**Kick-off: crew return capsule and propulsion module**

A young company is about to run a small station in low orbit and has no way of its own to bring people home. It needs first craft in users' hands soon, so proven bought equipment beats new development. We supply the reentry capsule and the propulsion module behind it, with solar panels. Others supply launcher and living module.

- **Crew:** three, 85 kg each in suits. Cabin air at 0.1 MPa.
- **Mass:** at most 5.5 t dry, plus 1 t of storable propellant.
- **Launch:** 5 g along the axis. The adapter has 48 M10 screws on a 2636 mm circle and is open inside. The fairing leaves 3.8 m clear diameter.
- **Living module:** it meets our front on a round face 1240 mm across, with a 650 mm crew passage. The hatch there must work by hand, without power, at no more than 40 N m.
- **Power:** 28 V, 1 kW on average and 3.5 kW at peak, with 35 minutes of every 90 in shadow.
- **Heat:** shed 1.5 kW, in sunlight too.
- **Propulsion:** at least 9 kN of main thrust. One failed engine must not strand the crew.
- **Return:** entry at no more than 4 g. Descent on land at no more than 8 m/s before final braking, or 10 m/s on an independent reserve.
- **Service:** batteries and line joints must be reachable with the modules joined.

We build two a year. This is a premium product: safety comes before cost, but tooling must make sense at that number.

Our works does general aerospace fabrication, machining, forming, moulding, casting, composites and electronics assembly. Licensed suppliers cover engines, pyrotechnics, parachutes and avionics.

---

Heights z run from the collar's front face toward the engines; x runs along the wings.

## What sizes the craft

1. **Load cases.** At 5 g, a 3 t capsule presses on the module with 147 kN. Full tanks and engines, about 1430 kg, pull on their deck with 70 kN. Cabin pressure and entry heat load the capsule; engine starts load the open wings.

2. **Only the capsule comes home.** Returning everything would mean shielding and landing tanks and engines too. The capsule therefore stands on a separate 2500 mm barrel, held by eight explosive bolts. It sits in a 45 degree cradle, which bears the launch load and cannot jam at release.

## A cabin that survives entry

3. **Shell.** A sphere running into a 6 degree cone suits pressure and stable flight. It is 8 mm aluminium 5052: at the cone's wide end, 0.1 MPa × 1232 / 8 gives 15 MPa. Six pressed gores and four rolled panels need far less tooling than one large pressing.

4. **Heat protection.** The side has 12 mm of pressed phenolic on a 2 mm silicone bed, which takes up the weldment's errors. The base has 13 mm of phenolic, 13 mm of cork-filled epoxy and an 8 mm titanium carrier. Tiles would be easier to mould, but every joint would be a path for hot gas. One-piece shields need very large moulds, a real burden at two a year.

5. **Entry at 4 g.** A ballistic capsule would exceed this, so ours must lift. Twelve steel plates, 200 kg in all, lie about 1.05 m off the axis: 200 × 1.05 / 3000 moves the centre of mass by 70 mm. The layout brings it to about 80 mm, for an estimated trim near 20 degrees.

6. **Hatch.** An outward door would need latches for 36 kN of air load. Ours lies on the cabin side, so pressure seats it. One spindle, with a bar inside and another outside, drives three bolts, whose 1 in 8 ramps squeeze two soft seals. The estimate is 23 N m. At the 40 N m limit, a 300 mm bar needs 133 N at each end.

7. **Seats and landing.** Each seat pivots at its foot, and a gas-raised shock strut extends 175 mm before landing to lift its head end. With 115 kg of sitter and seat at 5 g, 520 mm from the pivot, and the strut's line 771 mm from it, the strut carries 5.6 × 520 / 771 = 3.8 kN. It is rated at 4 kN. Canopies of 1200 and 760 m² lie in separate bays. Four solid rockets do the final braking.

## Thrust with one engine dead

8. **Four engines.** One large engine has no backup; with two, losing one leaves thrust off the axis. Four 2.5 kN engines stand in a diamond. If one fails, it and its opposite are shut off, leaving 5 kN on the axis. Each feed line has its own valve.

9. **Four spherical tanks.** One large tank for each propellant would put the heavier oxidiser to one side. Two of each, placed diagonally, balance and put both propellants beside every engine. Each holds 230 litres in 3 mm titanium: 2 MPa × 380 / (2 × 3) = 127 MPa.

10. **Barrel.** Skins are 5 mm. The tank deck and its frame are 20 mm, joined by 48 M8 screws. Stress at the deck's seam is estimated at 76 MPa, against about 90 MPa allowed for welded 5052. Welding suits two a year better than riveting jigs, but costs this strength.

## Wings that fit the fairing

11. **Area.** Cells round the barrel would take the radiator's place. Two turning wings have three panels each. Six panels give 6 × 430 = 2580 W in sunlight, or 1577 W averaged over the orbit. Two wider panels on the same short yoke would reach 1941 mm from the axis when folded, beyond the fairing's 1900. Three reach 1669, or 1684 with their cable.

12. **Hinges.** Springs open each wing and dampers slow it. The root damper is the stiffest, so the folds open first and lift the panels off the barrel. Two 4 kN lock pins at 24 mm radius hold 192 N m at a fold. With full tanks, 27 kg × 1.67 m/s² × 1.63 m, doubled for a sudden start, needs 147 N m; near empty, at 2 m/s², it needs 176.

13. **Drive.** Turning a wing up to 0.6 deg/s within a second takes under 0.1 N m; the rest of the torque is for friction. The motor's 0.4 N m through 200 to 1 is 80 N m before losses; we rate it at 40, and the reducer bears 67. Two angular-contact bearings, 66 mm apart, carry about 180 N m at an engine start with full tanks, or 2.7 kN each. There is no brake; motor detent holds the wing.

14. **Wiring.** Each panel gives 430 / 28 = 15.4 A and has its own pair of AWG 10 wires through the hollow shaft and slip ring. The circuits first meet at the regulator.

## Heat out, hands in

15. **Radiator.** Eight coolant rings use the barrel itself as the fin, so no panels need deploying. Some 12 m² at 10 °C and emittance 0.85 radiates 3.7 kW; the white skin and dark tubes absorb about 1.8 kW of sunlight.

16. **Access.** Tubes and leads through the tank deck end at two junction plates, each 200 mm behind a flush door. A third door serves the batteries.

## Making two a year

- **Laser-cut aluminium, some rolled:** skins, webs, ribs and some frames.
- **Spun:** tubs, dishes, tanks and bottles. Round forms need only a mandrel.
- **Rolled extrusions:** base, front, neck and launch rings, drilled after welding where they bolt together.
- **Routed, milled or turned:** decks, hatch rim, hinges, injectors, drive cases and sealing frames.
- **Pressed phenolic:** curved shields and lids, with draft and a slide for each side opening.
- **Bought:** thrust chambers, valves, thrusters, parachutes, pyrotechnics, avionics, batteries, reducers, bearings, cells and honeycomb.

## Order of assembly

1. Weld the bell; fit hatch, parachute tubs, thrusters and console.
2. Weld the base and load it with seats and equipment. Close the bell over it.
3. Fit the side shield and inject its bed. Add collar, windows, parachutes, landing rockets and base shield.
4. Weld the barrel. Slide on the leak-tested radiator rings warm and weld their stubs from inside.
5. Lower in the equipment deck, fit the wing drives, then add the tank deck with its engines.
6. Join and test lines through the access doors. Close the aft base, bolt on the capsule and hang the wings on a weight-relief rig.

## Check against the brief

- **Crew of three:** room for three 480 mm seats, met; the seat struts are to be tested, with only 5% in hand on their rating at 5 g. Crewed flight asks for 40% before anything breaks, so the test must reach 3.8 × 1.4 = 5.3 kN; the struts' stated peak is 6 kN.
- **Dry mass:** met as drawn, 5.0 t of the 5.5 allowed. Silica-fibre phenolic, some 400 kg/m³ heavier, adds 0.1 t over the shields' 0.25 m³; the total must be checked again once their thickness is settled.
- **Propellant:** met; 4 × 230 litres at a mean 1.16 kg/litre hold 1.07 t, so 1 t fills about 94%.
- **5 g launch:** to be tested, above all the tank deck's welds.
- **Adapter and fairing:** met; 48 M10 on 2636 mm, and 3.37 m folded within 3.8 m. Nozzles hang 30 mm past the adapter face.
- **Front face and passage:** partly missed. They measure 1240 and 650 mm at the frame, but inside the cabin, the open hatch's spindle stands 55 mm into the line of the passage. The door must open 10 degrees further, which draws it back by 420 × sin 10° = 73 mm.
- **Cabin pressure:** to be proved by test; 15 MPa in the cone, but about 0.1 × 408² / (2 × 12²) = 58 MPa in the flat base between its webs.
- **Hatch effort:** to be tested; 23 N m estimated.
- **Power:** average met while the wings face the sun, with 1577 W for the 1 kW asked. For the peak, batteries add to the wings; to be tested in shadow.
- **Heat:** missed as drawn; about 1.9 kW remains, and Earth's heat takes over 1 kW of that, which leaves less than 1.5. Skin and tubes need white silicate paint that absorbs a fifth of sunlight: 3.8 m² × 1361 W/m² × 0.2 = 1.0 kW, not 1.8. Earth fills about 0.35 of the barrel's view, with 240 W/m² of warmth and up to 408 of reflected sunlight: 12 × 0.35 × (240 × 0.85 + 408 × 0.2) = 1.2 kW. That leaves 1.5 with nothing in hand, so the radiator must also gain area or run warmer (15 °C would add 0.3 kW), and the painted barrel must be tested in vacuum under lamps.
- **Thrust:** 10 kN with full tanks, to be tested, as we make the injectors ourselves. Near empty, a four-engine start with wings face-on would put about 212 N m on root latches that hold 204. The controller must turn the wings edge-on before four-engine starts, so that hinge pins bear the load; batteries then fill in. Until it can, the last burns must use one pair, so 9 kN is missed there.
- **Engine failure:** met, with 5 kN left; on 6 t that gives 0.83 m/s², so a return burn of some 100 m/s takes two minutes.
- **4 g entry:** to be tested. Plain phenolic is our largest open risk. The shields, the shoulder band between them, and the lids, plates, plugs and window rims set into them must be of silica-fibre phenolic, which is heavier but holds its char; plasma-jet tests must settle the thickness.
- **Descent:** about 7.1 m/s, or 8.9 on the reserve, at a drag coefficient of 0.8; to be tested.
- **Service access:** partly missed. The joints at the junction plates can be reached. Only one of the module's four batteries lies within a metre of their door, the others are 1.2 m or more away, and the tube joints at gas panel and pump pack are out of reach. Those three batteries each need a door, and the tube joints must move to junction plates behind further doors; the barrel's strength must be reworked.
- **Two a year and cost:** processes suit the number, apart from the large shield moulds; not costed. Before release, those moulds must be priced against silica cloth laid up and cured on a plain mandrel, with the openings cut afterwards.

## Open points

The model that follows lacks these changes.

- **Holding up its release:** shields with their shoulder band and all phenolic parts set into them, choice of shield tooling, hatch swing, radiator paint and added capacity, service doors with their junction plates.
- **Due before first flight:** wing command.

design.py (build123d, millimetres) builds the pieces and their assembly, and ends with product, the parts list, where each made piece names the folder of its shop programs. Its other words: bodies: what moves as one, the first standing still; joins: how the copies of a body hold; joints: a tree, each at 0 in the pose drawn; stops: copies that meet at the end of a range; loops: pins that close a linkage; couples: gears, screws, belts and cables; springs: their two ends; cables: drawn only; order: each copy with the way it comes from, and how far; show: about six seconds of the product at work; carries: the load of its use; yearly: how many are made in a year; spec: the ratings, loads, sizes and flows of such a product; drives: what moves each axis; tools: tool points with their payload; balances: it walks, flies, swims or balances. Part 1 of 6:

FILE: design.py
"""Z runs from the collar's face to the engine exits, x along the wings. An azimuth counts from +x toward +y
a polar angle from the collar's side of the capsule's sphere."""

import math
from functools import cache

from build123d import *


# ---------------------------------------------------------------- capsule
COLLAR_R, NECK_R, NECK_T = 620, 590, 12
DOCK_Z, BAND_Z, BAND_R = 110, 190, 600
DOME_Z, DOME_R, CONE_A = 1300, 1140, 6  # the bell is a sphere and its tangent cone
WAIST_A = 90 - CONE_A
JOINT_Z = 2250
FACET = 2  # large domes are tooled as chords of 2 degrees
ABLATOR_T, BED_T, SHELL_T = 12, 2, 8  # the ablator lies on a bed of silicone, which takes up the weldment's form
SHELL_R = DOME_R - ABLATOR_T - BED_T
CABIN_R, BOND_R, FILM_R = SHELL_R - SHELL_T, SHELL_R + BED_T, SHELL_R + 0.12
CROWN_A, GORE_PULL, GORES = 28, 60, 6
PLATE_T = 12  # frames and floor
RIB_T, RIB_H, WAIST_Z, WAIST_IN = 10, 45, 1184, 1030
SHOULDER_Z, SPIGOT_R, SPIGOT_Z, LEDGE_R, FLOOR_Z, FLOOR_R = 2282, 1218, 2310, 1130, 2283, 1178  # base ring
BASE_T, BASE_Z, BASE_FLAT, BASE_RIM = 12, 2390, 780, 1100
SHIELD_R, SHIELD_Z, KNUCKLE_R, SHIELD_DOME, SHIELD_BOLTS = 1232, 2352, 90, 4000, 6
SHIELD_T, UNDERLAY_T, CARRIER_T, SHIELD_SEAL_T, CRADLE_T = 13, 13, 8, 2, 2.5
ROCKET_R, PAD_R, PAD_BOLTS, PAD_SEAL = 600, 125, 110, (156, 4)
FLOOR_WEBS, FLOOR_WEB_RS, TAB_RS, TAB = 12, (150, 1060), (230, 480, 720, 950), (130, 6)
SPIGOT_GAP, SPIGOT_T, LOCK_D, LEE_VENT_AZ, LEE_VENT_D = 8, 20, 16, (84, 96), 20  # the weldments hold 4 on the radius, and 100 K takes 1.8
SHIELD_PUSHERS, SHIELD_PUSHER, PLUNGER_D = 4, (50, 90), 12
PACK_AZ, PACK_R, PACK, OXYGEN_AZ, OXYGEN_R, OXYGEN, FOOT_W = (308, 232), 1010, (135, 400), 197, 1020, (115, 370), 25  # radius and height
GLAND_R, GLAND_AZ, JACKET_R, JACKET_D, JACKET_X = 720, (345, 195), 850, 12, 810
TRIM_Y, TRIM_R, TRIM_PLATES, TRIM_BOLTS = 970, 1170, 12, [(140, 1070), (400, 1020)]

WINDOW_AZ, WINDOW_A = (270, 90), 74.5
BEZEL_R, BEZEL_H, BEZEL_W, SIGHT_R, PANE_R, PANE_T = 210, 44, 1116, 110, 184, 12
WINDOW_R, WINDOW_H, INNER_PANE_R, INNER_PANE_T, GASKET_T, PANE_ROOM = 150, 40, 120, 20, 2, 1.5
RETAINER_T, RETAINER_BOLTS, BEZEL_BOLTS, WINDOW_SCREWS = 5, 198, 137, 8
PANE_VENT_D, PANE_VENT_R, PANE_VENT_Z = 6, 165, 16
BAY_AZ, BAY_A, BAY_R, BAY_W, BAY_H = (30, 150), GORE_PULL, 360, 1067, 25
TUB_R, TUB_T, TUB_CORNER, MAIN_DEPTH, RESERVE_DEPTH = 321, 5, 180, 630, 425  # 200 and 135 litres under the lids
RISER_LUGS, LUG_L, LUG_EYE, LUG_R, TUB_HOLE = 4, 160, 38, 32, 24
LID_BOLTS, LID_SCREWS, LID_SEAL = 341, 16, (656, 3)
LID_VENT_D, TRAP_CELL, TRAP_PITCH = 50, 6, 9
BAY_COLLAR_T, BAY_COLLAR_END = 20, -190
BRIDLE_D, BRIDLE_SLOT, BRIDLE_W, BRIDLE_Z, BRIDLE_LUG = 10, (272, 20), 19, 245, (90, 18)  # the rope that lies under the collar
BRIDLE_TURN, BRIDLE_LEVELS, ROPE_CUTTER = 190, (310, 321), (26, 24)  # bay, centre of mass and lug lie in one plane; the main's leg lies uppermost
PORT_AZ, PORT_Z, PORT_SIZE, PORT_PITCH, PORT_BOLTS = (20, 70, 110, 160), 1950, (200, 300, 30), 66, (120, 220)
UMBILICAL_AZ = PORT_AZ[2]
JET_AZ, JET_A, JET_SIZE, JET_BOLTS, JET_D, JET_PROUD = (77, 103), 42, (130, 230, 60), 150, 48, 8
WALL_CORD, JET_CANT, WALL_FRAME_T, WALL_SCREWS, BLIND_NUT = 3, 35, 30, 6, (14, 26, 3)  # the nut's hole, length and depth under the shell's face
PORT_SEAT, JET_SEAT = (184, 183, 118, 3.6, 82, (126, 140)), (116, 115.8, 50, 1.6, 48, (58, 72))  # hole, frame, bore, depth under the shell's face, screws' radius, O-rings
ANTENNA_R = 480
FRESH_AZ, FRESH_R, FRESH_D, FRESH_BOLTS, FRESH_SEAL, FRESH_FAN = (45, 135), 440, 60, 54, (72, 3), (90, 118)  # vent valves for after landing

# hatch
PASSAGE_R, FRAME_Z, SEAT_Z = 325, 290, 330
HATCH_R, HATCH_IN, HATCH_T, SEAL_RS, SEAL_CORD = 365, 270, 25, (338, 353), 5
HATCH_DISH_Z, HATCH_DISH_T, SPINDLE_D = 270, 5, 25
CRANK_Z, CRANK_T, THROW, PAST_CENTRE, HANDLE_TURN, CRANK_STOP_R = 361, 8, 45, 10, 140, 26
LINK_L, LINK_T, LINK_BOW, BOLT_AZ, BOLT_W, BOLT_T, BOLT_TIP = 220, 5, 8, (90, 210, 330), 30, 12, 395
RAMP, RAMP_L, STRIP_T, GUIDE_PLAY, KEEPER_PLAY, CRANK_STOP = 4, 32, 2, 0.6, 4, (10, 30)
VENT_AZ, VENT_R, TEST_AZ = 270, 295, 255
GUIDE_R, GUIDE_L, KEEPER_R, KEEPER_L, KEEPER_H, BRIDGE_BOLTS, BRIDGE_TOP = 326, 76, 392, 40, 52, 54, 12
HATCH_HINGE_Y, HATCH_ARM_X, HATCH_OPEN = -420, 120, 90
HATCH_DAMPER, HATCH_DAMPER_BOLTS, LEVER_X, LEVER_T, LEVER_BOLTS = (60, 80), (56, 80), 56, 18, (85, 120)
EAR_T, EAR_H, EAR_R, PIVOT_D, PLAY = 10, 40, 20, 16, 0.5

# seats and cabin
SEAT_XS, SEAT_W, PAN_T, SIDE_T = (-520, 0, 520), 480, 4, 8
HEAD_Y, BACK_Z, HIP_Y, THIGH, THIGH_LEAN, SHIN, SHIN_DROP, SOLE = 800, 1850, -200, 415, 20, 355, 45, 150
PAN_RS, PIVOT_Y, STRUT_FOOT_Y, STRUT_HEAD_Y, STROKE, EYE_W = (80, 40, 40), -520, 380, 590, 175, 20
LINER, SEAT_RIB, BELT_YS, BELT_Z, BELT_RISE = (460, 900, 90), (25, 50), (0, 380), 1736, 140
BRACE_Y, BRACE_LEAN, BRACE_R, BRACE_GAP = -100, 10, 6, 40  # the seat's brace begins under the back and ends so far above the pivots
CONSOLE_Y, CONSOLE_Z, CONSOLE_TILT, CONSOLE, CONSOLE_BOLTS, DAMPER_H = -20, 1160, 45, (640, 300, 90), (560, 240), 25
BEAM_Y, BEAM, BEAM_L, BEAM_SHOE, BEAM_SHOE_X = -100, (60, 4), 2030, (170, 100), 1000
UNIT, UNIT_BOLTS, UNIT_FOOT = (400, 300), (370, 270), 8
FLOOR_SPOTS = [[(-520, y), (0, y), (520, y), (260, 800), (-260, 800)] for y in (180, 320)]  # by floor half; the inner rows' sockets stand 224 apart

# ---------------------------------------------------------------- propulsion module
BARREL_R, SKIN_T, BARREL_Z, SKIRT_Z, RIM_Z, RIM_R = 1250, 5, 2440, 5070, 5550, 1340
INSIDE_R = BARREL_R - SKIN_T
SEPARATION_Z, SEPARATION_BOLTS, SEPARATION_D, MOUTH_R, BULKHEAD_Z, BULKHEAD_TOP = 2292, 8, 16, 1236.5, 2480, 2660
RING_Z, RING_PITCH, RINGS, RING_SECTION = 3095, 222, 8, (10, 25, 1.5)
RING_ZS = [RING_Z + k * RING_PITCH for k in range(RINGS)]
SEAM_ZS = [BARREL_Z, RING_ZS[0] + 11, RING_ZS[5] + 11, SKIRT_Z]  # the cross seams lie under radiator tubes; four lengthwise seams
TANK_DECK_T = 20  # at launch the full tanks and the engines hang on this deck's rim and on its frame
FRAME_TS, FRAME_INS = (PLATE_T, TANK_DECK_T, PLATE_T), (1100, 1150, 1195)
DECK_Z, TANK_DECK_Z, BASE_PLATE_Z = (z + PLATE_T / 2 for z in SEAM_ZS[1:])
FRAME_ZS = [z - t for z, t in zip((DECK_Z, TANK_DECK_Z, BASE_PLATE_Z), FRAME_TS)]
DECK_T, DECK_LAP, DECK_SCREWS, BASE_PLATE_T = 15, 41, (12, 24, 12), 3  # the screws count by half deck
DECK_RIB_AZ, DECK_RIB, DECK_HUB = (0, 72, 108, 180, 252, 288), (280, 450, 80), (200, 10)  # a rib's depth, where it begins to taper, its depth at the rim
POST_D, POST_SPOTS, ENGINE_HOLE = 20, [(680, 540), (160, 120)], 636
CAN_HOLE, CAN_FLOOR, CAN_R, CAN_H, CAN_T, CAN_BOLTS, CAN_SPACER, BLANKET_T = 184, 125, 308, 260, 1, 110, (12, 38), 12
DOOR_WAY, ACCESS_WAY, ACCESS_AZ, DOOR_FRAME_T = (22, 2570, 2950, 28), (20, 3333, 3523, 20), (72, 108), 8  # arc, two ends and lap
DOOR_AZ, JUNCTION_R, JUNCTION, JUNCTION_POSTS, JUNCTION_PITCH, JUNCTION_WAYS = 65, 1050, (50, 390, 8), 175, 35, (12,) * 6 + (16,) * 3
FILL_AZ, FILL_Z, FILL_D, RELAY_AZ, RELAY_Z, RELAY_D = range(69, 112, 6), 4880, 24, 122, 2850, 80
LAUNCH_RING, LAUNCH_BOLTS, LAUNCH_SCREWS = (1304, 20), 1318, 48  # the launcher's adapter bolts on with 48 M10
PUSHER_R, PUSHER_BOLTS, PUSHER_HOLE = 50, 40, 24
BULKHEAD_VENTS, BULKHEAD_VENT_R, BULKHEAD_VENT_D = 12, 600, 24
MANIFOLD, MANIFOLD_R, MANIFOLD_ZS, MANIFOLD_WAY, COOLANT_D, STUB_HOLE, STUB_Z, STRINGER = (25, 2), 1206, (3040, 4700), 90, 8, (50, 18), -3, (30, 2)
SKIRT_A = math.degrees(math.atan2(RIM_R - BARREL_R, RIM_Z - SKIRT_Z))
SKIRT_L = math.hypot(RIM_R - BARREL_R, RIM_Z - SKIRT_Z)
SKIRT_RIBS, SKIRT_RIB, HOOP_U, HOOP_SECTION, FINE_U = 44, (6, 22, 3, 35), 250, (16, 5), 375
ROLL_Z, ROLL_AZ, ROLL_CANT, ROLL_D, HARNESS_Z, COARSE_R = 2560, 5, 55, 28, 2620, 1020
ROLL_BOLTS, ROLL_NOZZLES, FINE_BOLTS, FINE_PORTS, COARSE_BOLTS = 42, 17, 24, 11, 88  # from a thruster pair's middle
ENGINES = [(650, 0), (0, 480), (-650, 0), (0, -480)]
EXIT_Z, EXIT_R, NOZZLE_T = 5600, 310, 1
THRUST_Z, INJECTOR_H, CHAMBER_H, THROAT_R, ENGINE_BOLTS, VALVE_BOLTS = 4760, 30, 280, 24, 82, 46
NOZZLE_Z = THRUST_Z + PLATE_T + INJECTOR_H + CHAMBER_H
TANK_XY, TANK_R, TANK_T, GIRTH_T, POLE_R, TANK_SCREWS, DIAPHRAGM_T = 480, 380, 3, 8, 30, 8, 0.8  # 230 litres at 2 MPa: 127 MPa in the wall
TANK_Z = TANK_DECK_Z - GIRTH_T / 2
BOTTLE_R, BOTTLE_T, BOTTLE_RING, BOTTLES, GIRTH_DROP = 170, 12, 830, 10, 20  # 20 litres at 23 MPa: 157 MPa in wall and seam
TEE, TEE_H, FEED_D, GAS_D, FEED_BEND, VALVE_W, WEB_T, WEB_FOOT = 40, 50, 12, 6, 36, 60, 8, 1180
DECK_SPOTS, FRONT_SPOTS, DRIVER_Y = [(-215, 200), (215, 200)], [(-350, 235), (350, 235)], 490
DRIVER_BOX, DRIVER_BOLTS, BOARD, BOARD_BOLTS, LEDGE_Z, DRIVER_LID_T = (210, 130, 40), (186, 100), (70, 100, 1.6), (56, 90), 14, 2

# ---------------------------------------------------------------- wings
WING_Z, ROOT_X, PANEL_X, PANELS = 3835, 1320, 1600, 3
PANEL_W, PANEL_H, CORE_T, FACE_T, SEAM, STRIP_LAP = 1040, 1640, 20, 0.5, 44, 12
CELLS, CELL, CELL_PITCH, CELL_T = (12, 11), (70, 130), (85.5, 150), 0.6
HINGE_Z, HINGE_E, LEAF_T, KNUCKLE, TANG, LONG_TANG, HINGE_D = 250, 22, 16, 32, 60, 130, 8
STOP_R, LATCH_R, LATCH_D, LATCH_LIFT, TANG_BOLTS, TANG_DOWELS, LEAF_GAP, KNUCKLE_NOTCH = 12.5, 24, 6, 6, (50, 63), (38, 75), 0.2, 13.5
TIE_ZS, TIE_BUSH, TIE_FLANGE, TIE_BORE, TIE_SEAT, TIE_SEAT_X = (-675, -225, 225, 675), 22, 50, 6, (60, 26, 4), 1228  # launch hold-downs
DAMPER_ZS, HARNESS_ZS, TAP_HOLE, SENSOR_X, PLUG_X = (-150, -90), (150, -30), 12, 1475, 1480
WING_LEAD_D, POWER_WIRE_D = 12, 3.5  # a braided sleeve over six PTFE-covered AWG 10 wires, a pair for each panel, laid round the sun sensor's lead
SADDLE_WALL, WING_BEND, LOOP_X, LOOP_Y = 2, 40, 78, 25  # its loops begin so far from a fold, and stand so far from the panels' middle plane
ROOT_WAY, ROOT_SWERVE, ROOT_LOOP = -55, 52, -32  # from the root's axis: where the harness swerves, by what angle, and where it rises on the yoke
HARNESS_Y = CORE_T / 2 + FACE_T + SADDLE_WALL + WING_LEAD_D / 2
WIRE, COILS, ROOT_COILS, ROOT_COIL_R, PRELOAD = 2.5, 16, 14, 7, 50
COIL_R = HINGE_E - CORE_T / 2 - FACE_T - WIRE / 2
YOKE_NECK, YOKE_BARS, ROOT_D, ROOT_STOP, ROOT_LATCH = 45, (1400, 1450, 1500), 10, (-13, -22), (18, 18)
FORK_Z, FORK_WEB, FORK_W, LUG_T, FORK_TIP, FORK_BOLTS = 14, 16, 60, 12, 30, 40
QUADRANT_R, QUADRANT_W, QUADRANT_T, QUADRANT_PIN, KEY_D, KEY_Z, ROOT_DAMPER, ROOT_DAMPER_BOLTS = 31.5, 18, 8, 36, 4, 36, (28, 44), (-22, 9)

# wing drive, along its own axis from the skin outward
DRIVE_HOLE, MOUNT_Z, DRIVE_BOLTS, CASE_R, CASE_BOLTS, CASE_FLANGE = 120, -34, 75, 60, 51, 12
BEARING, BEARING_ZS, BEARING_GRIP = (50, 80, 16), (-20, -86), 0.03  # the seats are N7
QUILL_Z, OUTPUT_Z, GEAR_Z, GEAR_FLANGE, INPUT_Z, RATIO = -104, -112, -133, 9, -166.5, 200
OUTPUT_BOLTS, INPUT_BOLTS, DOG_R, QUILL_D, QUILL_T, HUB_WEB = 28.5, 17.75, 18, 25, 2.5, 4
PILOT_R, PILOT_L, DOG_HUB, DOG_HOLE = 17.55, 4, (14, 30), 5.1
STATOR_Z, STACK, RESOLVER_Z, MOTOR_END, SLIP_END, COVER_END = -174, 13, -200, -225, -300, -320

PITCH = {3: 0.5, 4: 0.7, 5: 0.8, 6: 1, 8: 1.25, 10: 1.5, 12: 1.75}
CLEAR = {3: 3.4, 4: 4.5, 5: 5.5, 6: 6.6, 8: 9, 12: 13.5}
HEAD = {3: 5.5, 4: 7, 5: 8.5, 6: 10, 8: 13, 12: 18}
CLIP = {8: (6, 12, 0.7), 10: (8, 16, 1), 16: (12, 23, 1.3)}  # DIN 6799 by shaft: groove, outside, thickness
DOWEL_GRIP = 0.02  # a dowel's seat is reamed so much under size
UP, DOWN = (Align.CENTER, Align.CENTER, Align.MIN), (Align.CENTER, Align.CENTER, Align.MAX)
FLIP = Rot(180, 0, 0)


# ================================================================ geometry
def sin(a):
    return math.sin(math.radians(a))


def cos(a):
    return math.cos(math.radians(a))


def tan(a):
    return math.tan(math.radians(a))


def asin(x):
    return math.degrees(math.asin(x))


def bow(r0, z0, radius, a0, a1, step=FACET):
    """Points (r, z) of a meridian's arc about (r0, z0); angle 0 is its lowest point."""
    n = max(1, round(abs(a1 - a0) / step))
    return [(r0 + radius * sin(a), z0 - radius * cos(a)) for a in (a0 + (a1 - a0) * k / n for k in range(n + 1))]


def shifted(line, t):
    """The line that runs t outside a meridian."""
    normals = [((b[1] - a[1]) / math.dist(a, b), (a[0] - b[0]) / math.dist(a, b)) for a, b in zip(line, line[1:])]
    out = []
    for p, m, n in zip(line, normals[:1] + normals, normals + normals[-1:]):
        k = t / (1 + m[0] * n[0] + m[1] * n[1])
        out.append((p[0] + k * (m[0] + n[0]) if p[0] else 0, p[1] + k * (m[1] + n[1])))
    return out


def walled(line, t):
    return line + shifted(line, t)[::-1]


def section(points):
    with BuildSketch(Plane.XZ) as sketch:
        Polygon(*points, align=None)
    return sketch.sketch


def cone_r(radius, z):
    """Radius at z of the cone that touches the sphere of that radius."""
    return radius / cos(CONE_A) + (z - DOME_Z) * tan(CONE_A)


def bell(radius, a0=CROWN_A):
    return bow(0, DOME_Z, radius, a0, WAIST_A) + [(cone_r(radius, JOINT_Z), JOINT_Z)]


def bell_solid(radius):
    with BuildPart() as solid:
        line = bell(radius, 0)
        revolve(section(line + [(0, JOINT_Z)]), Axis.Z)
    return solid.part


def on_dome(az, polar, w):
    """A place w from the sphere's centre: z outward, y toward the base."""
    out = Vector(sin(polar), 0, -cos(polar))
    return Rot(0, 0, az) * Plane(Vector(0, 0, DOME_Z) + out * w, x_dir=(0, 1, 0), z_dir=out).location


def on_wall(az, r, z, lean=0):
    """A place on a cylinder or cone: z outward, y aft along the wall."""
    return Rot(0, 0, az) * Plane((r, 0, z), x_dir=(0, 1, 0), z_dir=(cos(lean), 0, -sin(lean))).location


def on_skirt(az, u):
    return on_wall(az, BARREL_R, SKIRT_Z, SKIRT_A) * Pos(0, u)


def on_port(az):
    return on_wall(az, cone_r(SHELL_R, PORT_Z), PORT_Z, CONE_A)


def circle(r, n, z=0, start=0):
    return [Pos(r * cos(start + 360 * k / n), r * sin(start + 360 * k / n), z) for k in range(n)]


def corners(size, z=0):
    return [Pos(a * size[0] / 2, b * size[1] / 2, z) for a, b in ((1, 1), (-1, 1), (-1, -1), (1, -1))]


def pair(x=0, y=0, z=0):
    return [Pos(x, y, z), Pos(-x, -y, z)]


def under(frames, places):
    return [frame * place for frame in (frames if isinstance(frames, list) else [frames]) for place in places]


def back(places, z):
    """The same places at z, turned over."""
    return under(places, [Pos(0, 0, z) * FLIP])


def bores(places, d, depth):
    """Holes that run from each place along its -z."""
    with Locations(*places):
        Cylinder(d / 2, depth, align=DOWN, mode=Mode.SUBTRACT)


def blind_bores(places, d, depth):
    """Holes that end in the drill's point."""
    with Locations(*places):
        add(turned([(0, 0), (d / 2, 0), (d / 2, -depth), (0, -depth - 0.3 * d)]), mode=Mode.SUBTRACT)


def tapped(places, m, depth):
    """Blind threads, with the tap drill three pitches deeper."""
    bores(places, m, depth)
    blind_bores(places, round(m - PITCH[m], 1), depth + 3 * PITCH[m])


def sunk(places, m, depth):
    """Holes for ISO 10642 heads."""
    bores(under(places, [Pos(0, 0, 1)]), CLEAR[m], depth + 1)
    with Locations(*under(places, [Pos(0, 0, 1)])):
        Cone(0, 1.12 * m + 1, 1.12 * m + 1, align=DOWN, mode=Mode.SUBTRACT)


def spots(places, d):
    """Holes in the open sketch."""
    with Locations(*[(p.position.X, p.position.Y) for p in places]):
        Circle(d / 2, mode=Mode.SUBTRACT)


def turned(profile, arc=360):
    with BuildPart() as part:
        revolve(section(profile), Axis.Z, arc)
    return part.part


def annulus(r0, r1, z0, z1):
    return [(r0, z0), (r1, z0), (r1, z1), (r0, z1)]


def seal_groove(bore, cord):
    """The section of a face groove from z = 0 up, which squeezes its O-ring by 22% and is filled to 75%."""
    r = bore / 2 + cord
    return section(annulus(r - 1.34 * cord, r, 0, 0.78 * cord))


def spun(mandrel, t, hole=0):
    with BuildPart() as part:
        revolve(section(walled(mandrel, t)), Axis.Z)
        if hole:
            bores([Pos(0, 0, mandrel[0][1] + 1)], hole, t + 2)
    return part.part


def wall_panel(wall, holes=(), windows=(), arc=90):
    """A piece of a cylinder or cone from azimuth 0. wall: outer radius and z at its front edge, lean, length, thickness;
    holes: azimuth, way along, diameter or an oval's two sizes; windows: two azimuths, two ways along."""
    r, z, lean, length, t = wall
    with BuildPart() as panel:
        revolve(section(walled([(r, z), (r + length * sin(lean), z + length * cos(lean))], -t)), Axis.Z, arc)
        for az, u, d in holes:
            at = on_wall(az, r, z, lean) * Pos(0, u, 2)
            if isinstance(d, tuple):
                with BuildSketch(Plane(at)):
                    SlotOverall(*d)
                extrude(amount=-t - 8, mode=Mode.SUBTRACT)
            elif d > 150:  # a wide hole is cut in the flat, and flares as the wall is rolled
                bent = r / cos(lean) + u * tan(lean)
                for down in (0, t + 8):
                    with BuildSketch(Plane(at * Pos(0, 0, -down))):
                        Ellipse((bent + 2 - down) * math.tan(d / (2 * bent - t)), d / 2)
                loft(ruled=True, mode=Mode.SUBTRACT)
            else:
                bores([at], d, t + 8)
        for a0, a1, u0, u1 in windows:
            add(Rot(0, 0, a0) * turned(annulus(r - t - 2, r + 2, z + u0, z + u1), a1 - a0), mode=Mode.SUBTRACT)
    return panel.part


def radius_at(line, z):
    (r0, z0), (r1, z1) = next((a, b) for a, b in zip(line, line[1:]) if a[1] <= z < b[1])
    return r0 + (r1 - r0) * (z - z0) / (z1 - z0)


def flat_ring(r0, r1, t, holes=(), d=0):
    with BuildPart() as ring:
        with BuildSketch():
            Circle(r1)
            if r0:
                Circle(r0, mode=Mode.SUBTRACT)
            if holes:
                spots(holes, d)
        extrude(amount=t)
    return ring.part


def half_plate(r0, r1, t, edge, *cuts):
    """The part of a disc or ring beyond y = edge; cuts: (places, diameter), or (places, (length, width)) for slots."""
    with BuildPart() as plate:
        with BuildSketch():
            Circle(r1)
            if r0:
                Circle(r0, mode=Mode.SUBTRACT)
            with Locations((0, edge)):
                Rectangle(3 * r1, 2 * r1, align=(Align.CENTER, Align.MAX), mode=Mode.SUBTRACT)
            for places, size in cuts:
                if isinstance(size, tuple):
                    with Locations(*places):
                        Rectangle(*size, mode=Mode.SUBTRACT)
                else:
                    spots(places, size)
        extrude(amount=t)
    return plate.part


def tube_walls(wide, high, wall):
    with BuildSketch() as walls:
        RectangleRounded(wide, high, 2 * wall)
        RectangleRounded(wide - 2 * wall, high - 2 * wall, wall, mode=Mode.SUBTRACT)
    return walls.sketch


def box_tube(size, wall, length):
    with BuildPart() as tube:
        extrude(tube_walls(size, size, wall), length)
    return tube.part


def against_skin(size, wall):
    """The radius at which a square tube stands when it touches the skin."""
    return math.sqrt(INSIDE_R**2 - (size / 2 - 2 * wall) ** 2) - size / 2 - 0.02


# ================================================================ capsule: pressure shell
FRAME_R = CABIN_R * sin(CROWN_A)
GORE_FRAME = on_dome(0, GORE_PULL, CABIN_R)  # a gore lies in its press tool as seen from here
WINDOW_CUT = [(on_dome(0, WINDOW_A, SHELL_R), 2 * WINDOW_R)]
JET_FRAMES = [on_dome(az - 90, JET_A, SHELL_R) for az in JET_AZ]
JET_CUTS = [(at, JET_SEAT[0]) for at in JET_FRAMES] + [(at, BLIND_NUT[0]) for at in under(JET_FRAMES, pair(y=JET_BOLTS / 2))]
BAY_CUT = [(on_dome(0, BAY_A, SHELL_R), 2 * BAY_R)]


def gore_edges():
    """The four edges of a gore's inner face, as rows of points in its tool."""
    gap, steps = 0.004, [k / 14 for k in range(15)]
    half, crown, waist = 180 / GORES - gap, CROWN_A + gap, WAIST_A - gap
    rows = [[(half * (2 * s - 1), crown) for s in steps], [(half, crown + (waist - crown) * s) for s in steps]]
    rows += [[(-az, waist) for az, _ in rows[0]], [(-half, polar) for _, polar in rows[1][::-1]]]
    return [[(GORE_FRAME.inverse() * on_dome(az, polar, CABIN_R)).position for az, polar in row] for row in rows]


def gore_form(radius):
    """The solid sphere on which a gore is pressed, in its tool."""
    return GORE_FRAME.inverse() * Rot(0, 0, -100) * turned(bow(0, DOME_Z, radius, 0, 110) + [(0, DOME_Z)], 200)


def gore(cuts=()):
    """Trimmed along the press's stroke, which leaves a vee for the weld between neighbours."""
    with BuildPart() as part:
        with BuildSketch(Plane.XY.offset(20)):
            with BuildLine():
                for row in gore_edges():
                    Spline(*[(p.X, p.Y) for p in row])
            make_face()
        extrude(amount=400, dir=(0, 0, -1))
        add(gore_form(SHELL_R), mode=Mode.INTERSECT)
        add(gore_form(CABIN_R), mode=Mode.SUBTRACT)
        for at, d in cuts:
            bores([GORE_FRAME.inverse() * at * Pos(0, 0, 10)], d, 100)
    return part.part


def make_plain_gore():
    return gore()


def make_bay_gore():
    return gore(BAY_CUT)


def make_window_gore():
    return gore(WINDOW_CUT)


def make_jet_gore():
    return gore(WINDOW_CUT + JET_CUTS)


def make_shoulder_rib():
    with BuildPart() as rib:
        with BuildSketch():
            with BuildLine():
                a0, a1, r = CROWN_A + 2, WAIST_A - 2, CABIN_R - 0.2
                outer, inner = bow(0, 0, r, a0, a1, (a1 - a0) / 2), bow(0, 0, r - RIB_H, a1, a0, (a1 - a0) / 2)
                ThreePointArc(*outer)
                Line(outer[-1], inner[0])
                ThreePointArc(*inner)
                Line(inner[-1], outer[0])
            make_face()
        extrude(amount=RIB_T)
    return rib.part


CONE_WALL = (SHELL_R * sin(WAIST_A), DOME_Z - SHELL_R * cos(WAIST_A), CONE_A, (JOINT_Z - DOME_Z + CABIN_R * cos(WAIST_A)) / cos(CONE_A), SHELL_T)
PORT_U = (PORT_Z - CONE_WALL[1]) / cos(CONE_A)
PORT_HOLES = [(az, PORT_U, PORT_SEAT[0]) for az in PORT_AZ[:2]]
PORT_NUTS = under([on_port(az) for az in PORT_AZ[:2]], corners(PORT_BOLTS))


def make_cone_panel():
    return wall_panel(CONE_WALL)


def make_port_panel():
    with BuildPart() as panel:
        add(wall_panel(CONE_WALL, PORT_HOLES))
        bores(PORT_NUTS, BLIND_NUT[0], 2 * SHELL_T)
    return panel.part


def wall_frame_shape(seat):
    _, d, bore, *_ = seat
    return [(d / 2, 0), (d / 2, WALL_FRAME_T - 0.5), (d / 2 - 0.5, WALL_FRAME_T)], [(bore / 2 + 1, 0), (bore / 2, 1), (bore / 2, WALL_FRAME_T)]


def wall_frame_screws(seat):
    return back(circle(seat[4], WALL_SCREWS), 0)


def wall_frame(seat):
    """Welded into the cabin's wall; z = 0 is the turned face on which a unit seals."""
    with BuildPart() as frame:
        revolve(section(lathe_profile(wall_frame_shape(seat))), Axis.Z)
        tapped(wall_frame_screws(seat), 6, 14)
    return frame.part


def make_port_frame():
    return wall_frame(PORT_SEAT)


def make_jet_frame():
    return wall_frame(JET_SEAT)


def make_blind_nut():
    d, long, _ = BLIND_NUT
    with BuildPart() as nut:
        Cylinder(d / 2 - 0.04, long, align=DOWN)
        bores([Pos()], 6, long - 6)
    return nut.part


def make_waist_frame():
    return half_plate(WAIST_IN, cone_r(CABIN_R, WAIST_Z) - 0.04, PLATE_T, 0.05)


def bridge_bolts(r, z):
    return under([Rot(0, 0, az) * Pos(r, 0, z) for az in BOLT_AZ], pair(y=BRIDGE_BOLTS / 2))


ANTENNAS = pair(ANTENNA_R)
FRESH_SPOTS, FRESH_SCREWS = [Rot(0, 0, az) * Pos(FRESH_R) for az in FRESH_AZ], circle(FRESH_BOLTS, 4, 0, 45)
HATCH_DAMPER_SCREWS = under(Pos(0, HATCH_HINGE_Y), corners(HATCH_DAMPER_BOLTS))
LEVER_SCREWS = [Pos(LEVER_X, HATCH_HINGE_Y + y) for y in LEVER_BOLTS]


def make_hatch_frame():
    high = SEAT_Z - FRAME_Z
    with BuildPart() as frame:
        add(flat_ring(PASSAGE_R, FRAME_R - 0.05, high, ANTENNAS, 16))
        tapped(bridge_bolts(KEEPER_R, high) + under(Pos(0, 0, high), HATCH_DAMPER_SCREWS), 8, 18)
        bores(under(Pos(0, 0, high), FRESH_SPOTS), FRESH_D, high)
        tapped(under(under(Pos(0, 0, high), FRESH_SPOTS), FRESH_SCREWS), 6, 14)
    return frame.part


NECK_FOOT = DOME_Z - math.sqrt(SHELL_R**2 - (NECK_R - NECK_T) ** 2)
NECK = annulus(NECK_R - NECK_T, NECK_R, BAND_Z, NECK_FOOT)
LOCK_BAND = [(560, DOCK_Z), (BAND_R, DOCK_Z), (BAND_R, BAND_Z), (NECK_R - NECK_T, BAND_Z), (NECK_R - NECK_T, DOCK_Z + 15), (560, DOCK_Z + 15)]
DOCK_RING = [(550, 0), (COLLAR_R - 5, 0), (COLLAR_R, 5), (COLLAR_R, DOCK_Z), (560, DOCK_Z), (560, DOCK_Z - 15), (COLLAR_R - 18, DOCK_Z - 15), (COLLAR_R - 18, 20), (550, 20)]


def make_neck_ring():
    return turned(NECK)


def make_lock_band():
    return turned(LOCK_BAND)


def make_docking_ring():
    return turned(DOCK_RING)


COVER_T = SHIELD_T + UNDERLAY_T
CARRIER_R = SHIELD_R - COVER_T - CARRIER_T
LOCK_R, LOCK_Z = CARRIER_R - SPIGOT_GAP, (SPIGOT_Z + SHIELD_Z) / 2


def shoulder(t):
    """The line t outside the base ring, which steps in to leave room for the ablator."""
    return [(cone_r(SHELL_R, JOINT_Z) + t, JOINT_Z), (SPIGOT_R + t + 0.4 * (t > 1), SHOULDER_Z), (SPIGOT_R + t, SPIGOT_Z)]


BASE_RING = [(1200, 2195), (cone_r(CABIN_R, 2195) - 0.2, 2195), (cone_r(CABIN_R, JOINT_Z) - 0.2, JOINT_Z), *shoulder(0), (LOCK_R, SPIGOT_Z), (LOCK_R, LOCK_Z + 10), (LOCK_R - 6, SHIELD_Z - 2),
             (LOCK_R - SPIGOT_T, SHIELD_Z - 2), (LOCK_R - SPIGOT_T, SPIGOT_Z), (LEDGE_R, SPIGOT_Z), (LEDGE_R, FLOOR_Z + PLATE_T), (FLOOR_R + 6, FLOOR_Z + PLATE_T), (FLOOR_R + 6, 2262), (1200, 2246)]
SEPARATION = [on_wall(360 * (k + 0.5) / SEPARATION_BOLTS, BARREL_R, SEPARATION_Z) for k in range(SEPARATION_BOLTS)]
SHIELD_LOCKS = [on_wall(360 * (k + 0.5) / SHIELD_BOLTS, SHIELD_R, LOCK_Z) for k in range(SHIELD_BOLTS)]


def make_base_ring():
    with BuildPart() as ring:
        revolve(section(BASE_RING), Axis.Z, 180)
        tapped(under(SEPARATION[: SEPARATION_BOLTS // 2], [Pos(0, 0, SPIGOT_R - BARREL_R)]), 12, 20)
        bores(under(SHIELD_LOCKS[: SHIELD_BOLTS // 2], [Pos(0, 0, LOCK_R - SHIELD_R)]), 12, SPIGOT_T + 1)
    return ring.part


# Spun dishes lie as on their mandrel, the pole lowest, and are turned over when placed.
def rounded(line, radius, step=5):
    """A meridian with its corners rounded."""
    out = line[:1]
    for a, b, c in zip(line, line[1:], line[2:]):
        u, v = (math.degrees(math.atan2(q[1] - p[1], q[0] - p[0])) for p, q in ((a, b), (b, c)))
        r, back = math.copysign(radius, v - u), radius * tan(abs(v - u) / 2)
        out += bow(b[0] - back * cos(u) - r * sin(u), b[1] - back * sin(u) + r * cos(u), r, u, v, step)
    return out + line[-1:]


BASE_DISH = rounded([(0, 0), (BASE_FLAT, 0), (BASE_RIM, BASE_Z - SPIGOT_Z), (LOCK_R - SPIGOT_T - 13, BASE_Z - SPIGOT_Z)], 100)


PAD_SPOTS, FEEDTHROUGH = [Pos()] + circle(ROCKET_R, 4, 0, 45), 20
GLAND_SPOTS, JACKET_WAYS = ([Rot(0, 0, az) * Pos(r) for az in GLAND_AZ] for r in (GLAND_R, JACKET_R))
DISH_HOLES = [Pos(at.position.X, -at.position.Y) for at in GLAND_SPOTS]
*PACKS, OXYGEN_AT = [Rot(0, 0, az) * Pos(r, 0, FLOOR_Z) * FLIP for az, r in [(az, PACK_R) for az in PACK_AZ] + [(OXYGEN_AZ, OXYGEN_R)]]
PACK_SCREWS, OXYGEN_SCREWS = (circle(r + FOOT_W - 12, 4, UNIT_FOOT, 45) for r, _ in (PACK, OXYGEN))
TRIM_HOLES = [Pos(s * x, y) for x, y in TRIM_BOLTS for s in (1, -1)]


def make_base_dish():
    with BuildPart() as dish:
        revolve(section(walled(BASE_DISH, BASE_T)), Axis.Z)
        bores(PAD_SPOTS, FEEDTHROUGH, BASE_T)
        bores(DISH_HOLES, TUB_HOLE, BASE_T)
    return dish.part


def make_floor_half():
    """The webs' tabs stand half way up its slots, and are welded from the cabin's side."""
    units = under([Pos(*p) for p in sorted(set(FLOOR_SPOTS[0] + FLOOR_SPOTS[1]))], corners(UNIT_BOLTS))
    slots = [Rot(0, 0, az) * Pos(r) for az in range(0, 181, 360 // FLOOR_WEBS) for r in TAB_RS]
    vessels, ways = (under(Rot(0, 0, 180), places) for places in (under(PACKS, PACK_SCREWS) + under(OXYGEN_AT, OXYGEN_SCREWS), JACKET_WAYS))
    return half_plate(0, FLOOR_R, PLATE_T, 0.05, (units + vessels, 8), (TRIM_HOLES, 12), ([Pos()], 60), (ways, JACKET_D + 6), (slots, (TAB[0] + 2, PLATE_T + 1)))


def make_floor_web():
    """Ties the base dish to the floor, so that the two bear cabin pressure and landing rockets as one deep plate."""
    (r0, r1), deep = FLOOR_WEB_RS, BASE_Z - FLOOR_Z - PLATE_T - 0.05
    slope = (BASE_Z - SPIGOT_Z) / (BASE_RIM - BASE_FLAT)
    with BuildPart() as web:
        with BuildSketch():
            Polygon((r0, deep), (r0, 0), (r1, 0), (r1, deep - slope * (r1 - BASE_FLAT)), *[(r, deep - z) for r, z in BASE_DISH[::-1] if r0 < r < r1], align=None)
            spots([Pos(r, deep / 2) for r in (260, 400)], 50)
            with Locations(*[(r, 0) for r in TAB_RS]):
                Rectangle(TAB[0], 2 * TAB[1])
        extrude(amount=PLATE_T)
    return web.part


def make_base_pad():
    return flat_ring(60, PAD_R, PLATE_T, circle(PAD_BOLTS, 4), 8)


def make_trim_weight():
    """The stack sets the centre of mass 80 off the axis, toward the crew's feet: the capsule trims near 20 degrees and its lift holds entry to 4 g."""
    return half_plate(0, TRIM_R, PLATE_T, TRIM_Y, (TRIM_HOLES, CLEAR[12]))


def make_line_gland():
    """A pack's fill and dump line passes through it; its jacket is welded to the cabin's end, and so stays open to the outside."""
    r, bore = TUB_HOLE / 2 - 0.05, GAS_D / 2 + 1
    return turned([(bore, -BASE_T), (r, -BASE_T), (r, 0), (r + 8, 0), (r + 8, 3), (r - 3, 3), (r - 3, 12), (bore, 12)])


# ================================================================ capsule: heat protection
def shield_line(t, short=SHIELD_SEAL_T):
    """The base shield's meridian t under its skin, pole lowest; z = 0 is where its knuckle ends."""
    hub = SHIELD_R - KNUCKLE_R
    a = asin(hub / (SHIELD_DOME - KNUCKLE_R))
    return bow(0, (SHIELD_DOME - KNUCKLE_R) * cos(a), SHIELD_DOME - t, 0, a, 1) + bow(hub, 0, KNUCKLE_R - t, a, 90, 6)[1:] + [(SHIELD_R - t + 0.5, SHIELD_Z - SPIGOT_Z - short)]


SHIELD_AT, HEAD_WAY = Pos(0, 0, SHIELD_Z) * FLIP, 20
SHIELD_HOLES = under(SHIELD_AT.inverse(), SHIELD_LOCKS)
LEE_VENTS = under(SHIELD_AT.inverse(), [on_wall(az, SHIELD_R, LOCK_Z) for az in LEE_VENT_AZ])  # the room under the shield breathes on the lee side, so no air holds it on
CARRIER = shield_line(COVER_T + CARRIER_T, 0.05)  # its rim stands on the base ring


def make_shield_carrier():
    with BuildPart() as dish:
        revolve(section(walled(CARRIER, CARRIER_T)), Axis.Z)
        bores(SHIELD_HOLES, LOCK_D + 0.25, 40)
        bores(LEE_VENTS, LEE_VENT_D, 40)
    return dish.part


LOCK_GRIP = SPIGOT_GAP + CARRIER_T + 1


def make_shield_bolt():
    """Its shoulder, picked to length, seats on the base ring and pins the carrier without drawing it in. It parts at the ring's face."""
    with BuildPart() as bolt:
        revolve(section([(0, -18), (6, -18), (6, 0), (LOCK_D / 2, 0), (LOCK_D / 2, LOCK_GRIP), (HEAD[12] / 2, LOCK_GRIP), (HEAD[12] / 2, LOCK_GRIP + 12), (0, LOCK_GRIP + 12)]), Axis.Z)
        with BuildSketch(Plane.XY.offset(LOCK_GRIP + 12)):
            RegularPolygon(4.6, 6)
        extrude(amount=-6, mode=Mode.SUBTRACT)
    return bolt.part


PUSHER_FOOT = (Vector(CARRIER[8]) + Vector(CARRIER[9])) / 2
PUSHER_LEAN = Vector(1, 0).get_angle(Vector(CARRIER[9]) - Vector(CARRIER[8]))
SHIELD_PUSHER_SPOTS = under([SHIELD_AT * Rot(0, 0, 360 * k / SHIELD_PUSHERS) for k in range(SHIELD_PUSHERS)], [Pos(PUSHER_FOOT.X, 0, PUSHER_FOOT.Y) * Rot(0, -PUSHER_LEAN, 0) * Pos(0, 0, 0.08)])


def make_shield_pusher():
    """Cocked, with its plunger on the base dish over a floor web. The four leave with the shield, and throw it clear at 1 m/s."""
    reach = (SHIELD_PUSHER_SPOTS[0].position.Z - BASE_Z - BASE_T - PLUNGER_D / 2) / cos(PUSHER_LEAN)
    with BuildPart() as pusher:
        Cylinder(SHIELD_PUSHER[0] / 2, SHIELD_PUSHER[1], align=UP)
        Cylinder(PLUNGER_D / 2, reach + PLUNGER_D / 2, align=UP)
        fillet(edges().group_by(Axis.Z)[-1], PLUNGER_D / 2 - 0.1)
    return pusher.part


def make_base_shield():
    with BuildPart() as shield:
        revolve(section(shield_line(SHIELD_T) + shield_line(0)[::-1]), Axis.Z)
        bores(under(SHIELD_HOLES, [Pos(0, 0, 1)]), HEAD_WAY, 20)
        bores(under(LEE_VENTS, [Pos(0, 0, 1)]), LEE_VENT_D, 20)
    return shield.part

def make_shield_underlay():
    with BuildPart() as layer:  # injected between carrier and base shield
        revolve(section(shield_line(COVER_T - 0.04) + shield_line(SHIELD_T + 0.02)[::-1]), Axis.Z)
        bores(SHIELD_HOLES, HEAD_WAY, 30)
        bores(LEE_VENTS, LEE_VENT_D, 30)
    return layer.part


PLUG_R, PLUG_L = HEAD_WAY / 2 - 0.04, COVER_T - 13.5


def make_shield_plug():
    return flat_ring(0, PLUG_R, PLUG_L)


def make_shield_seal():
    return turned(annulus(SHIELD_R - COVER_T + 1, SHIELD_R, SPIGOT_Z, SPIGOT_Z + SHIELD_SEAL_T))  # 2.5 thick, squeezed to 2


BAND_HOLES = under(SEPARATION, [Pos(0, 0, SHIELD_R - BARREL_R + 6)])
SHOULDER_BAND = shoulder(BED_T) + shoulder(BED_T + ABLATOR_T)[::-1]


def make_shoulder_band():
    """Carries the ablator on over the base ring, from the side shield's edge to the base shield's, without a step."""
    with BuildPart() as band:
        revolve(section(SHOULDER_BAND), Axis.Z)
        bores(BAND_HOLES, SEPARATION_D + 0.5, 22)
    return band.part


def make_crown_shield():
    with BuildPart() as shield:
        add(flat_ring(PASSAGE_R + 1, NECK_R - NECK_T - 0.5, ABLATOR_T, ANTENNAS, 38))
        bores(back(FRESH_SPOTS, 0), FRESH_D + 1, ABLATOR_T)
    return shield.part


SHIELD_END = JOINT_Z - 0.1
SHIELD_CROWN = [(NECK_R + gap, DOME_Z - math.sqrt(r**2 - (NECK_R + gap) ** 2)) for r, gap in ((BOND_R, 3.5), (DOME_R, 4))]
SIDE_SHIELD = SHIELD_CROWN[:1] + bell(BOND_R, 32)[:-1] + [(cone_r(r, SHIELD_END), SHIELD_END) for r in (BOND_R, DOME_R)] + bell(DOME_R, 32)[-2::-1] + SHIELD_CROWN[1:]
# Each opening is cored along x or y, so its edge is scarfed and stands off what lies in it; the bed fills the gap
OPENINGS = ([(on_dome(az, WINDOW_A, SHELL_R - 13), (2 * BEZEL_R,) * 2 + (BEZEL_R,), 8) for az in WINDOW_AZ] + [(on_dome(az, BAY_A, BAY_W + 7), (2 * BAY_R,) * 2 + (BAY_R,), 8) for az in BAY_AZ]
            + [(on_port(az) * Pos(0, 0, 5), PORT_SIZE, 9) for az in PORT_AZ] + [(on_dome(az, JET_A, SHELL_R + 4), JET_SIZE, 10) for az in JET_AZ])


def drafted(size, length):
    """A rounded prism from 30 under a surface outward."""
    with BuildPart() as prism:
        with BuildSketch(Plane.XY.offset(-30)):
            RectangleRounded(size[0] - 1.5, size[1] - 1.5, size[2])
        extrude(amount=length, taper=-1)
    return prism.part


def slide_way(at):
    x, y, _ = at.position
    return Vector(math.copysign(1, x), 0) if abs(x) > abs(y) else Vector(0, math.copysign(1, y))


def opening(at, size, reach, room=1.5):
    """The core that clears an insert of that size, whose edge lies within reach over and under the place."""
    way = (at.inverse() * Pos(at.position + slide_way(at))).position
    way /= way.Z
    with BuildPart() as core:
        for z in (-35, 200):
            gap = room + z / 50
            with BuildSketch(Plane(at * Pos(way * z))):
                if size[0] == 2 * size[2]:
                    Circle(size[2] + gap + reach * math.hypot(way.X, way.Y))
                else:
                    RectangleRounded(size[0] + 2 * (gap + reach * abs(way.X)), size[1] + 2 * (gap + reach * abs(way.Y)), size[2] + gap)
        loft(ruled=True)
    return core.part


def make_side_shield():
    with BuildPart() as shield:
        revolve(section(SIDE_SHIELD), Axis.Z)
        for window in OPENINGS:
            add(opening(*window), mode=Mode.SUBTRACT)
    return shield.part


def make_shield_bed():
    """Silicone, injected under the ablator and cured there; it also fills the gaps at the neck and round windows, lids and plates."""
    def crown(r, radius):
        return r, DOME_Z - math.sqrt(radius**2 - r**2)

    inner, outer, neck = SHELL_R + 0.05, BOND_R - 0.05, NECK_R + 0.05
    under_side = [crown(neck, inner)] + bell(inner, 32)[:-1] + shoulder(0.05)
    over_side = [crown(neck, DOME_R - 0.3), crown(NECK_R + 3.9, DOME_R - 0.3), crown(NECK_R + 3.4, outer)] + bell(outer, 32)[:-1] + shoulder(BED_T - 0.05)
    depth = turned(bell(SHELL_R + 1, 32) + bell(DOME_R - 0.2, 32)[::-1])
    with BuildPart() as bed:
        revolve(section(under_side + over_side[::-1]), Axis.Z)
        for window in OPENINGS:
            add(opening(*window, 1.4) & depth)
        for at in WINDOWS:
            add(at * turned([(0, -20), (WINDOW_R + 20, -20), (WINDOW_R + 20, -0.05), (BEZEL_R + 0.1, -0.05), (BEZEL_R + 0.1, 40), (0, 40)]), mode=Mode.SUBTRACT)
        bores(under(BAYS, [Pos(0, 0, 90)]), 2 * BAY_R + 1.6, 110)
        for places, size in ((PORTS, PORT_SIZE), (JETS, JET_SIZE)):
            for at in places:
                add(at * drafted((size[0] + 0.6, size[1] + 0.6, size[2] + 0.3), 60), mode=Mode.SUBTRACT)
        bores(BAND_HOLES, SEPARATION_D + 0.5, 22)
    return bed.part


def moulded_holes(places, d, z):
    """The drafted pins that leave holes from z outward."""
    return [at * turned([(0, z), (d / 2, z), (d / 2 + 0.6, z + 36), (0, z + 36)]) for at in places]


def plate_holes(ports, screws):
    return moulded_holes(ports, JET_D + 5, -10) + moulded_holes(screws, CLEAR[6], -10) + moulded_holes(screws, HEAD[6] + 2, PLATE_SEAT)


def flush_plate(at, size, ports, screws):
    """A patch of the side shield, bonded and screwed to the shell over a thruster; it holds nothing but itself."""
    with BuildPart() as plate:
        add(drafted(size, 60))
        add(at.inverse() * bell_solid(DOME_R), mode=Mode.INTERSECT)
        add(at.inverse() * bell_solid(FILM_R), mode=Mode.SUBTRACT)
        for pin_hole in plate_holes(ports, screws):
            add(pin_hole, mode=Mode.SUBTRACT)
    return plate.part


PLATE_SEAT = 5
PORT_PLATE = (on_port(90), PORT_SIZE, pair(y=PORT_PITCH / 2), corners(PORT_BOLTS))
JET_PLATE = (on_dome(90, JET_A, SHELL_R), JET_SIZE, [Pos()], pair(y=JET_BOLTS / 2))


def make_port_plate():
    return flush_plate(*PORT_PLATE)


def make_jet_plate():
    return flush_plate(*JET_PLATE)


# ================================================================ capsule: portholes and parachute bays
INNER_SEAT, OUTER_SEAT = INNER_PANE_T + 2 * GASKET_T, PANE_T + 2 * GASKET_T
BEZEL_GRIP = BEZEL_H - OUTER_SEAT - 8
# The room between the panes is vented, under the bezel's lee rim: only the inner pane bears pressure, with 4 MPa.
PANE_VENT = [(Rot(0, 0, 270 + 180 / WINDOW_SCREWS) * at, depth) for at, depth in ((Pos(PANE_VENT_R, 0, BEZEL_H - OUTER_SEAT), BEZEL_H - OUTER_SEAT - PANE_VENT_Z + 4),
                                                                                 (on_wall(0, BEZEL_R, PANE_VENT_Z), BEZEL_R - PANE_VENT_R + 4))]


def make_window_frame():
    with BuildPart() as frame:
        add(flat_ring(SIGHT_R, WINDOW_R - 0.1, WINDOW_H))
        bores([Pos(0, 0, WINDOW_H)], 2 * (INNER_PANE_R + PANE_ROOM), INNER_SEAT)
        tapped(circle(BEZEL_BOLTS, WINDOW_SCREWS, WINDOW_H), 6, 14)
    return frame.part


def make_bezel():
    """Of phenolic laminate, as is the retainer: no metal leads the heat of entry to the frame and its gaskets."""
    with BuildPart() as bezel:
        add(flat_ring(SIGHT_R, BEZEL_R, BEZEL_H))
        bores([Pos(0, 0, BEZEL_H)], 2 * (PANE_R + PANE_ROOM), OUTER_SEAT)
        bores(circle(BEZEL_BOLTS, WINDOW_SCREWS, BEZEL_H), CLEAR[6], BEZEL_H)
        bores(circle(BEZEL_BOLTS, WINDOW_SCREWS, BEZEL_H), HEAD[6] + 2, BEZEL_H - BEZEL_GRIP)
        tapped(circle(RETAINER_BOLTS, WINDOW_SCREWS, BEZEL_H), 5, 14)
        for at, depth in PANE_VENT:
            blind_bores([at], PANE_VENT_D, depth)
    return bezel.part


def make_pane_retainer():
    with BuildPart() as ring:
        add(flat_ring(PANE_R - 10, BEZEL_R, RETAINER_T))
        sunk(circle(RETAINER_BOLTS, WINDOW_SCREWS, RETAINER_T), 5, RETAINER_T)
    return ring.part


def make_inner_gasket():
    return flat_ring(SIGHT_R, INNER_PANE_R + PANE_ROOM - 0.2, GASKET_T + 0.5)  # 2.5 thick, squeezed to 2


def make_outer_gasket():
    return flat_ring(PANE_R - 10, PANE_R + PANE_ROOM - 0.2, GASKET_T + 0.5)


def make_inner_pane():
    return flat_ring(0, INNER_PANE_R, INNER_PANE_T)


def make_outer_pane():
    return flat_ring(0, PANE_R, PANE_T)


def make_bay_frame():
    with BuildPart() as frame:
        add(flat_ring(TUB_R, BAY_R - 0.1, BAY_H))
        revolve(Pos(0, 0, BAY_H - 0.78 * LID_SEAL[1]) * seal_groove(*LID_SEAL), Axis.Z, mode=Mode.SUBTRACT)
        tapped(circle(LID_BOLTS, LID_SCREWS, BAY_H), 8, 16)
    return frame.part


BAY_COLLAR = annulus(TUB_R, TUB_R + BAY_COLLAR_T, BAY_COLLAR_END, -BAY_H)


def make_bay_collar():
    """Takes the riser lugs, and leads their pull through the frame into the shell; the thin tub only hangs from it."""
    return turned(BAY_COLLAR)


def tub_line(depth, rim=BAY_COLLAR_END):
    return [(0, -depth)] + bow(TUB_R - TUB_CORNER, TUB_CORNER - depth, TUB_CORNER, 0, 90, 5) + [(TUB_R, rim)]


def make_main_tub():
    return spun(tub_line(MAIN_DEPTH), TUB_T, TUB_HOLE)


def make_reserve_tub():
    return spun(tub_line(RESERVE_DEPTH), TUB_T, TUB_HOLE)


def make_tub_socket():
    r = TUB_HOLE / 2 - 0.05
    return turned([(0, -TUB_T), (r, -TUB_T), (r, 0), (r + 8, 0), (r + 8, 3), (r - 1, 3), (r - 1, 25), (0, 25)])


RISER_D, RISER_WAY = 16, 60
RISER_EYES = [Rot(0, 0, 360 * k / RISER_LUGS) * Pos(TUB_R - 0.08 - LUG_EYE, 0, -3 - LUG_L / 2) * Rot(90, 0, 0) for k in range(RISER_LUGS)]


def make_riser_lug():
    """Four of them bear the canopy's opening shock of 95 kN; x runs from the eye, which takes a shackle's pin, to the collar."""
    with BuildPart() as lug:
        with BuildSketch():
            Polygon((LUG_EYE, -LUG_L / 2), (LUG_EYE, LUG_L / 2), (-LUG_R, LUG_R), (-LUG_R, -LUG_R), align=None)
            fillet(vertices().group_by(Axis.X)[0], 20)
            Circle(RISER_D / 2 + 0.25, mode=Mode.SUBTRACT)
        extrude(amount=PLATE_T)
    return lug.part


def make_bridle_lug():
    """Stands on the neck opposite a bay. Once the canopy's release has fired, the capsule hangs upright between the bay's lugs and this one."""
    long, eye = BRIDLE_LUG
    with BuildPart() as lug:
        with BuildSketch():
            Polygon((-eye, long / 2), (-eye, -long / 2), (eye, -eye), (eye, eye), align=None)
            fillet(vertices().group_by(Axis.X)[-1], 12)
            Circle(BRIDLE_D / 2 + 1, mode=Mode.SUBTRACT)
        extrude(amount=PLATE_T)
    return lug.part


LID_SEAT, LID_FLANGE = 10, 13
LID_TOP = [(r, -z - BAY_W) for r, z in bow(0, 0, DOME_R, 0, asin((TUB_R - 10) / DOME_R))] + [(TUB_R + 6, LID_FLANGE), (BAY_R, LID_FLANGE)]
LID_UNDER = [(r, -z - BAY_W) for r, z in bow(0, 0, SHELL_R, 0, asin((TUB_R - 16) / SHELL_R))] + [(TUB_R - 1, 0)]


def lid_holes():
    return moulded_holes(circle(LID_BOLTS, LID_SCREWS), CLEAR[8], 0) + moulded_holes(circle(LID_BOLTS, LID_SCREWS), HEAD[8] + 2, LID_SEAT)


def lid_vent(less=0):
    return moulded_holes([Pos()], LID_VENT_D - less, LID_UNDER[0][1] - 2)[0]


LID = LID_UNDER + [(BAY_R + 0.5, 0)] + LID_TOP[::-1]
BRIDLE_WAY = Rot(0, 0, 270 + 180 / LID_SCREWS)


def bridle_slot(less=0):
    start, wide = BRIDLE_SLOT
    with BuildPart() as slot:
        with BuildSketch(Plane.XY.offset(-1)):
            with Locations(BRIDLE_WAY * Pos(start + 55)):
                RectangleRounded(110 - less, wide - less, 6)
        extrude(amount=50, taper=-1)
    return slot.part


def make_bay_lid():
    with BuildPart() as lid:
        revolve(section(LID), Axis.Z)
        for pin_hole in lid_holes() + [bridle_slot(), lid_vent()]:
            add(pin_hole, mode=Mode.SUBTRACT)
    return lid.part


def make_flame_trap():
    """Lets the bay breathe, within 0.01 bar of the outside on the way up and down; no flame passes its cells."""
    with BuildPart() as trap:
        revolve(section(LID), Axis.Z)
        add(lid_vent(0.1), mode=Mode.INTERSECT)
        bores([at for k in range(3) for at in circle(k * TRAP_PITCH, max(1, 6 * k), LID_TOP[0][1])], TRAP_CELL, 2 * ABLATOR_T)
    return trap.part


def make_rope_cutter():
    """Frees the main's leg from its lug before the reserve is fired; its two wires run in the rope's core, from the bay's socket."""
    return flat_ring(BRIDLE_D / 2 + 1, ROPE_CUTTER[0] / 2, ROPE_CUTTER[1])


def make_bridle_potting():
    """Seals the rope in the lid's slot, and tears when the lid is thrown off."""
    with BuildPart() as potting:
        revolve(section(LID), Axis.Z)
        add(bridle_slot(0.1), mode=Mode.INTERSECT)
        bores([BRIDLE_WAY * on_wall(0, BAY_R + 10, BRIDLE_W)], BRIDLE_D + 0.2, 110)
    return potting.part


def parachute(depth):
    """Packed in its bag, to the shape of the tub and the lid, with a channel for each riser's lug and one under the vent."""
    with BuildPart() as pack:
        revolve(section([(min(r, TUB_R - 2), z) for r, z in tub_line(depth, -1) + LID_UNDER[::-1]]), Axis.Z)
        with PolarLocations(TUB_R, RISER_LUGS):
            Box(2 * (LUG_EYE + LUG_R + 4), RISER_WAY, 3 * depth, mode=Mode.SUBTRACT)
        with Locations((0, 0, BAY_H)):
            Box(2 * TUB_R, RISER_WAY, depth, align=UP, mode=Mode.SUBTRACT)
    return pack.part


def make_main_parachute():
    return parachute(MAIN_DEPTH)


def make_reserve_parachute():
    return parachute(RESERVE_DEPTH)


# ================================================================ capsule: hatch
HATCH_TOP = SEAT_Z + HATCH_T
HATCH_HINGE_Z = SEAT_Z + EAR_H
SEAL_GROOVE = (6.6, 3.9)
HUB_Z, HANDLE_D, HANDLE_L, SPINDLE_ZS = 250, 16, 300, (220, 446)
HANDLE_ZS = (HUB_Z - 0.2 - HANDLE_D / 2, 425)
BOLT_PIN_R = THROW * cos(PAST_CENTRE) + math.sqrt(LINK_L**2 - (THROW * sin(PAST_CENTRE)) ** 2)
HATCH_KNEES = [(0, HATCH_DISH_Z), (90, HATCH_DISH_Z), (HATCH_IN - HATCH_DISH_T - 0.05, 318)]
HATCH_DISH = rounded(HATCH_KNEES + [(HATCH_KNEES[2][0], HATCH_TOP - 3)], 25, 8)
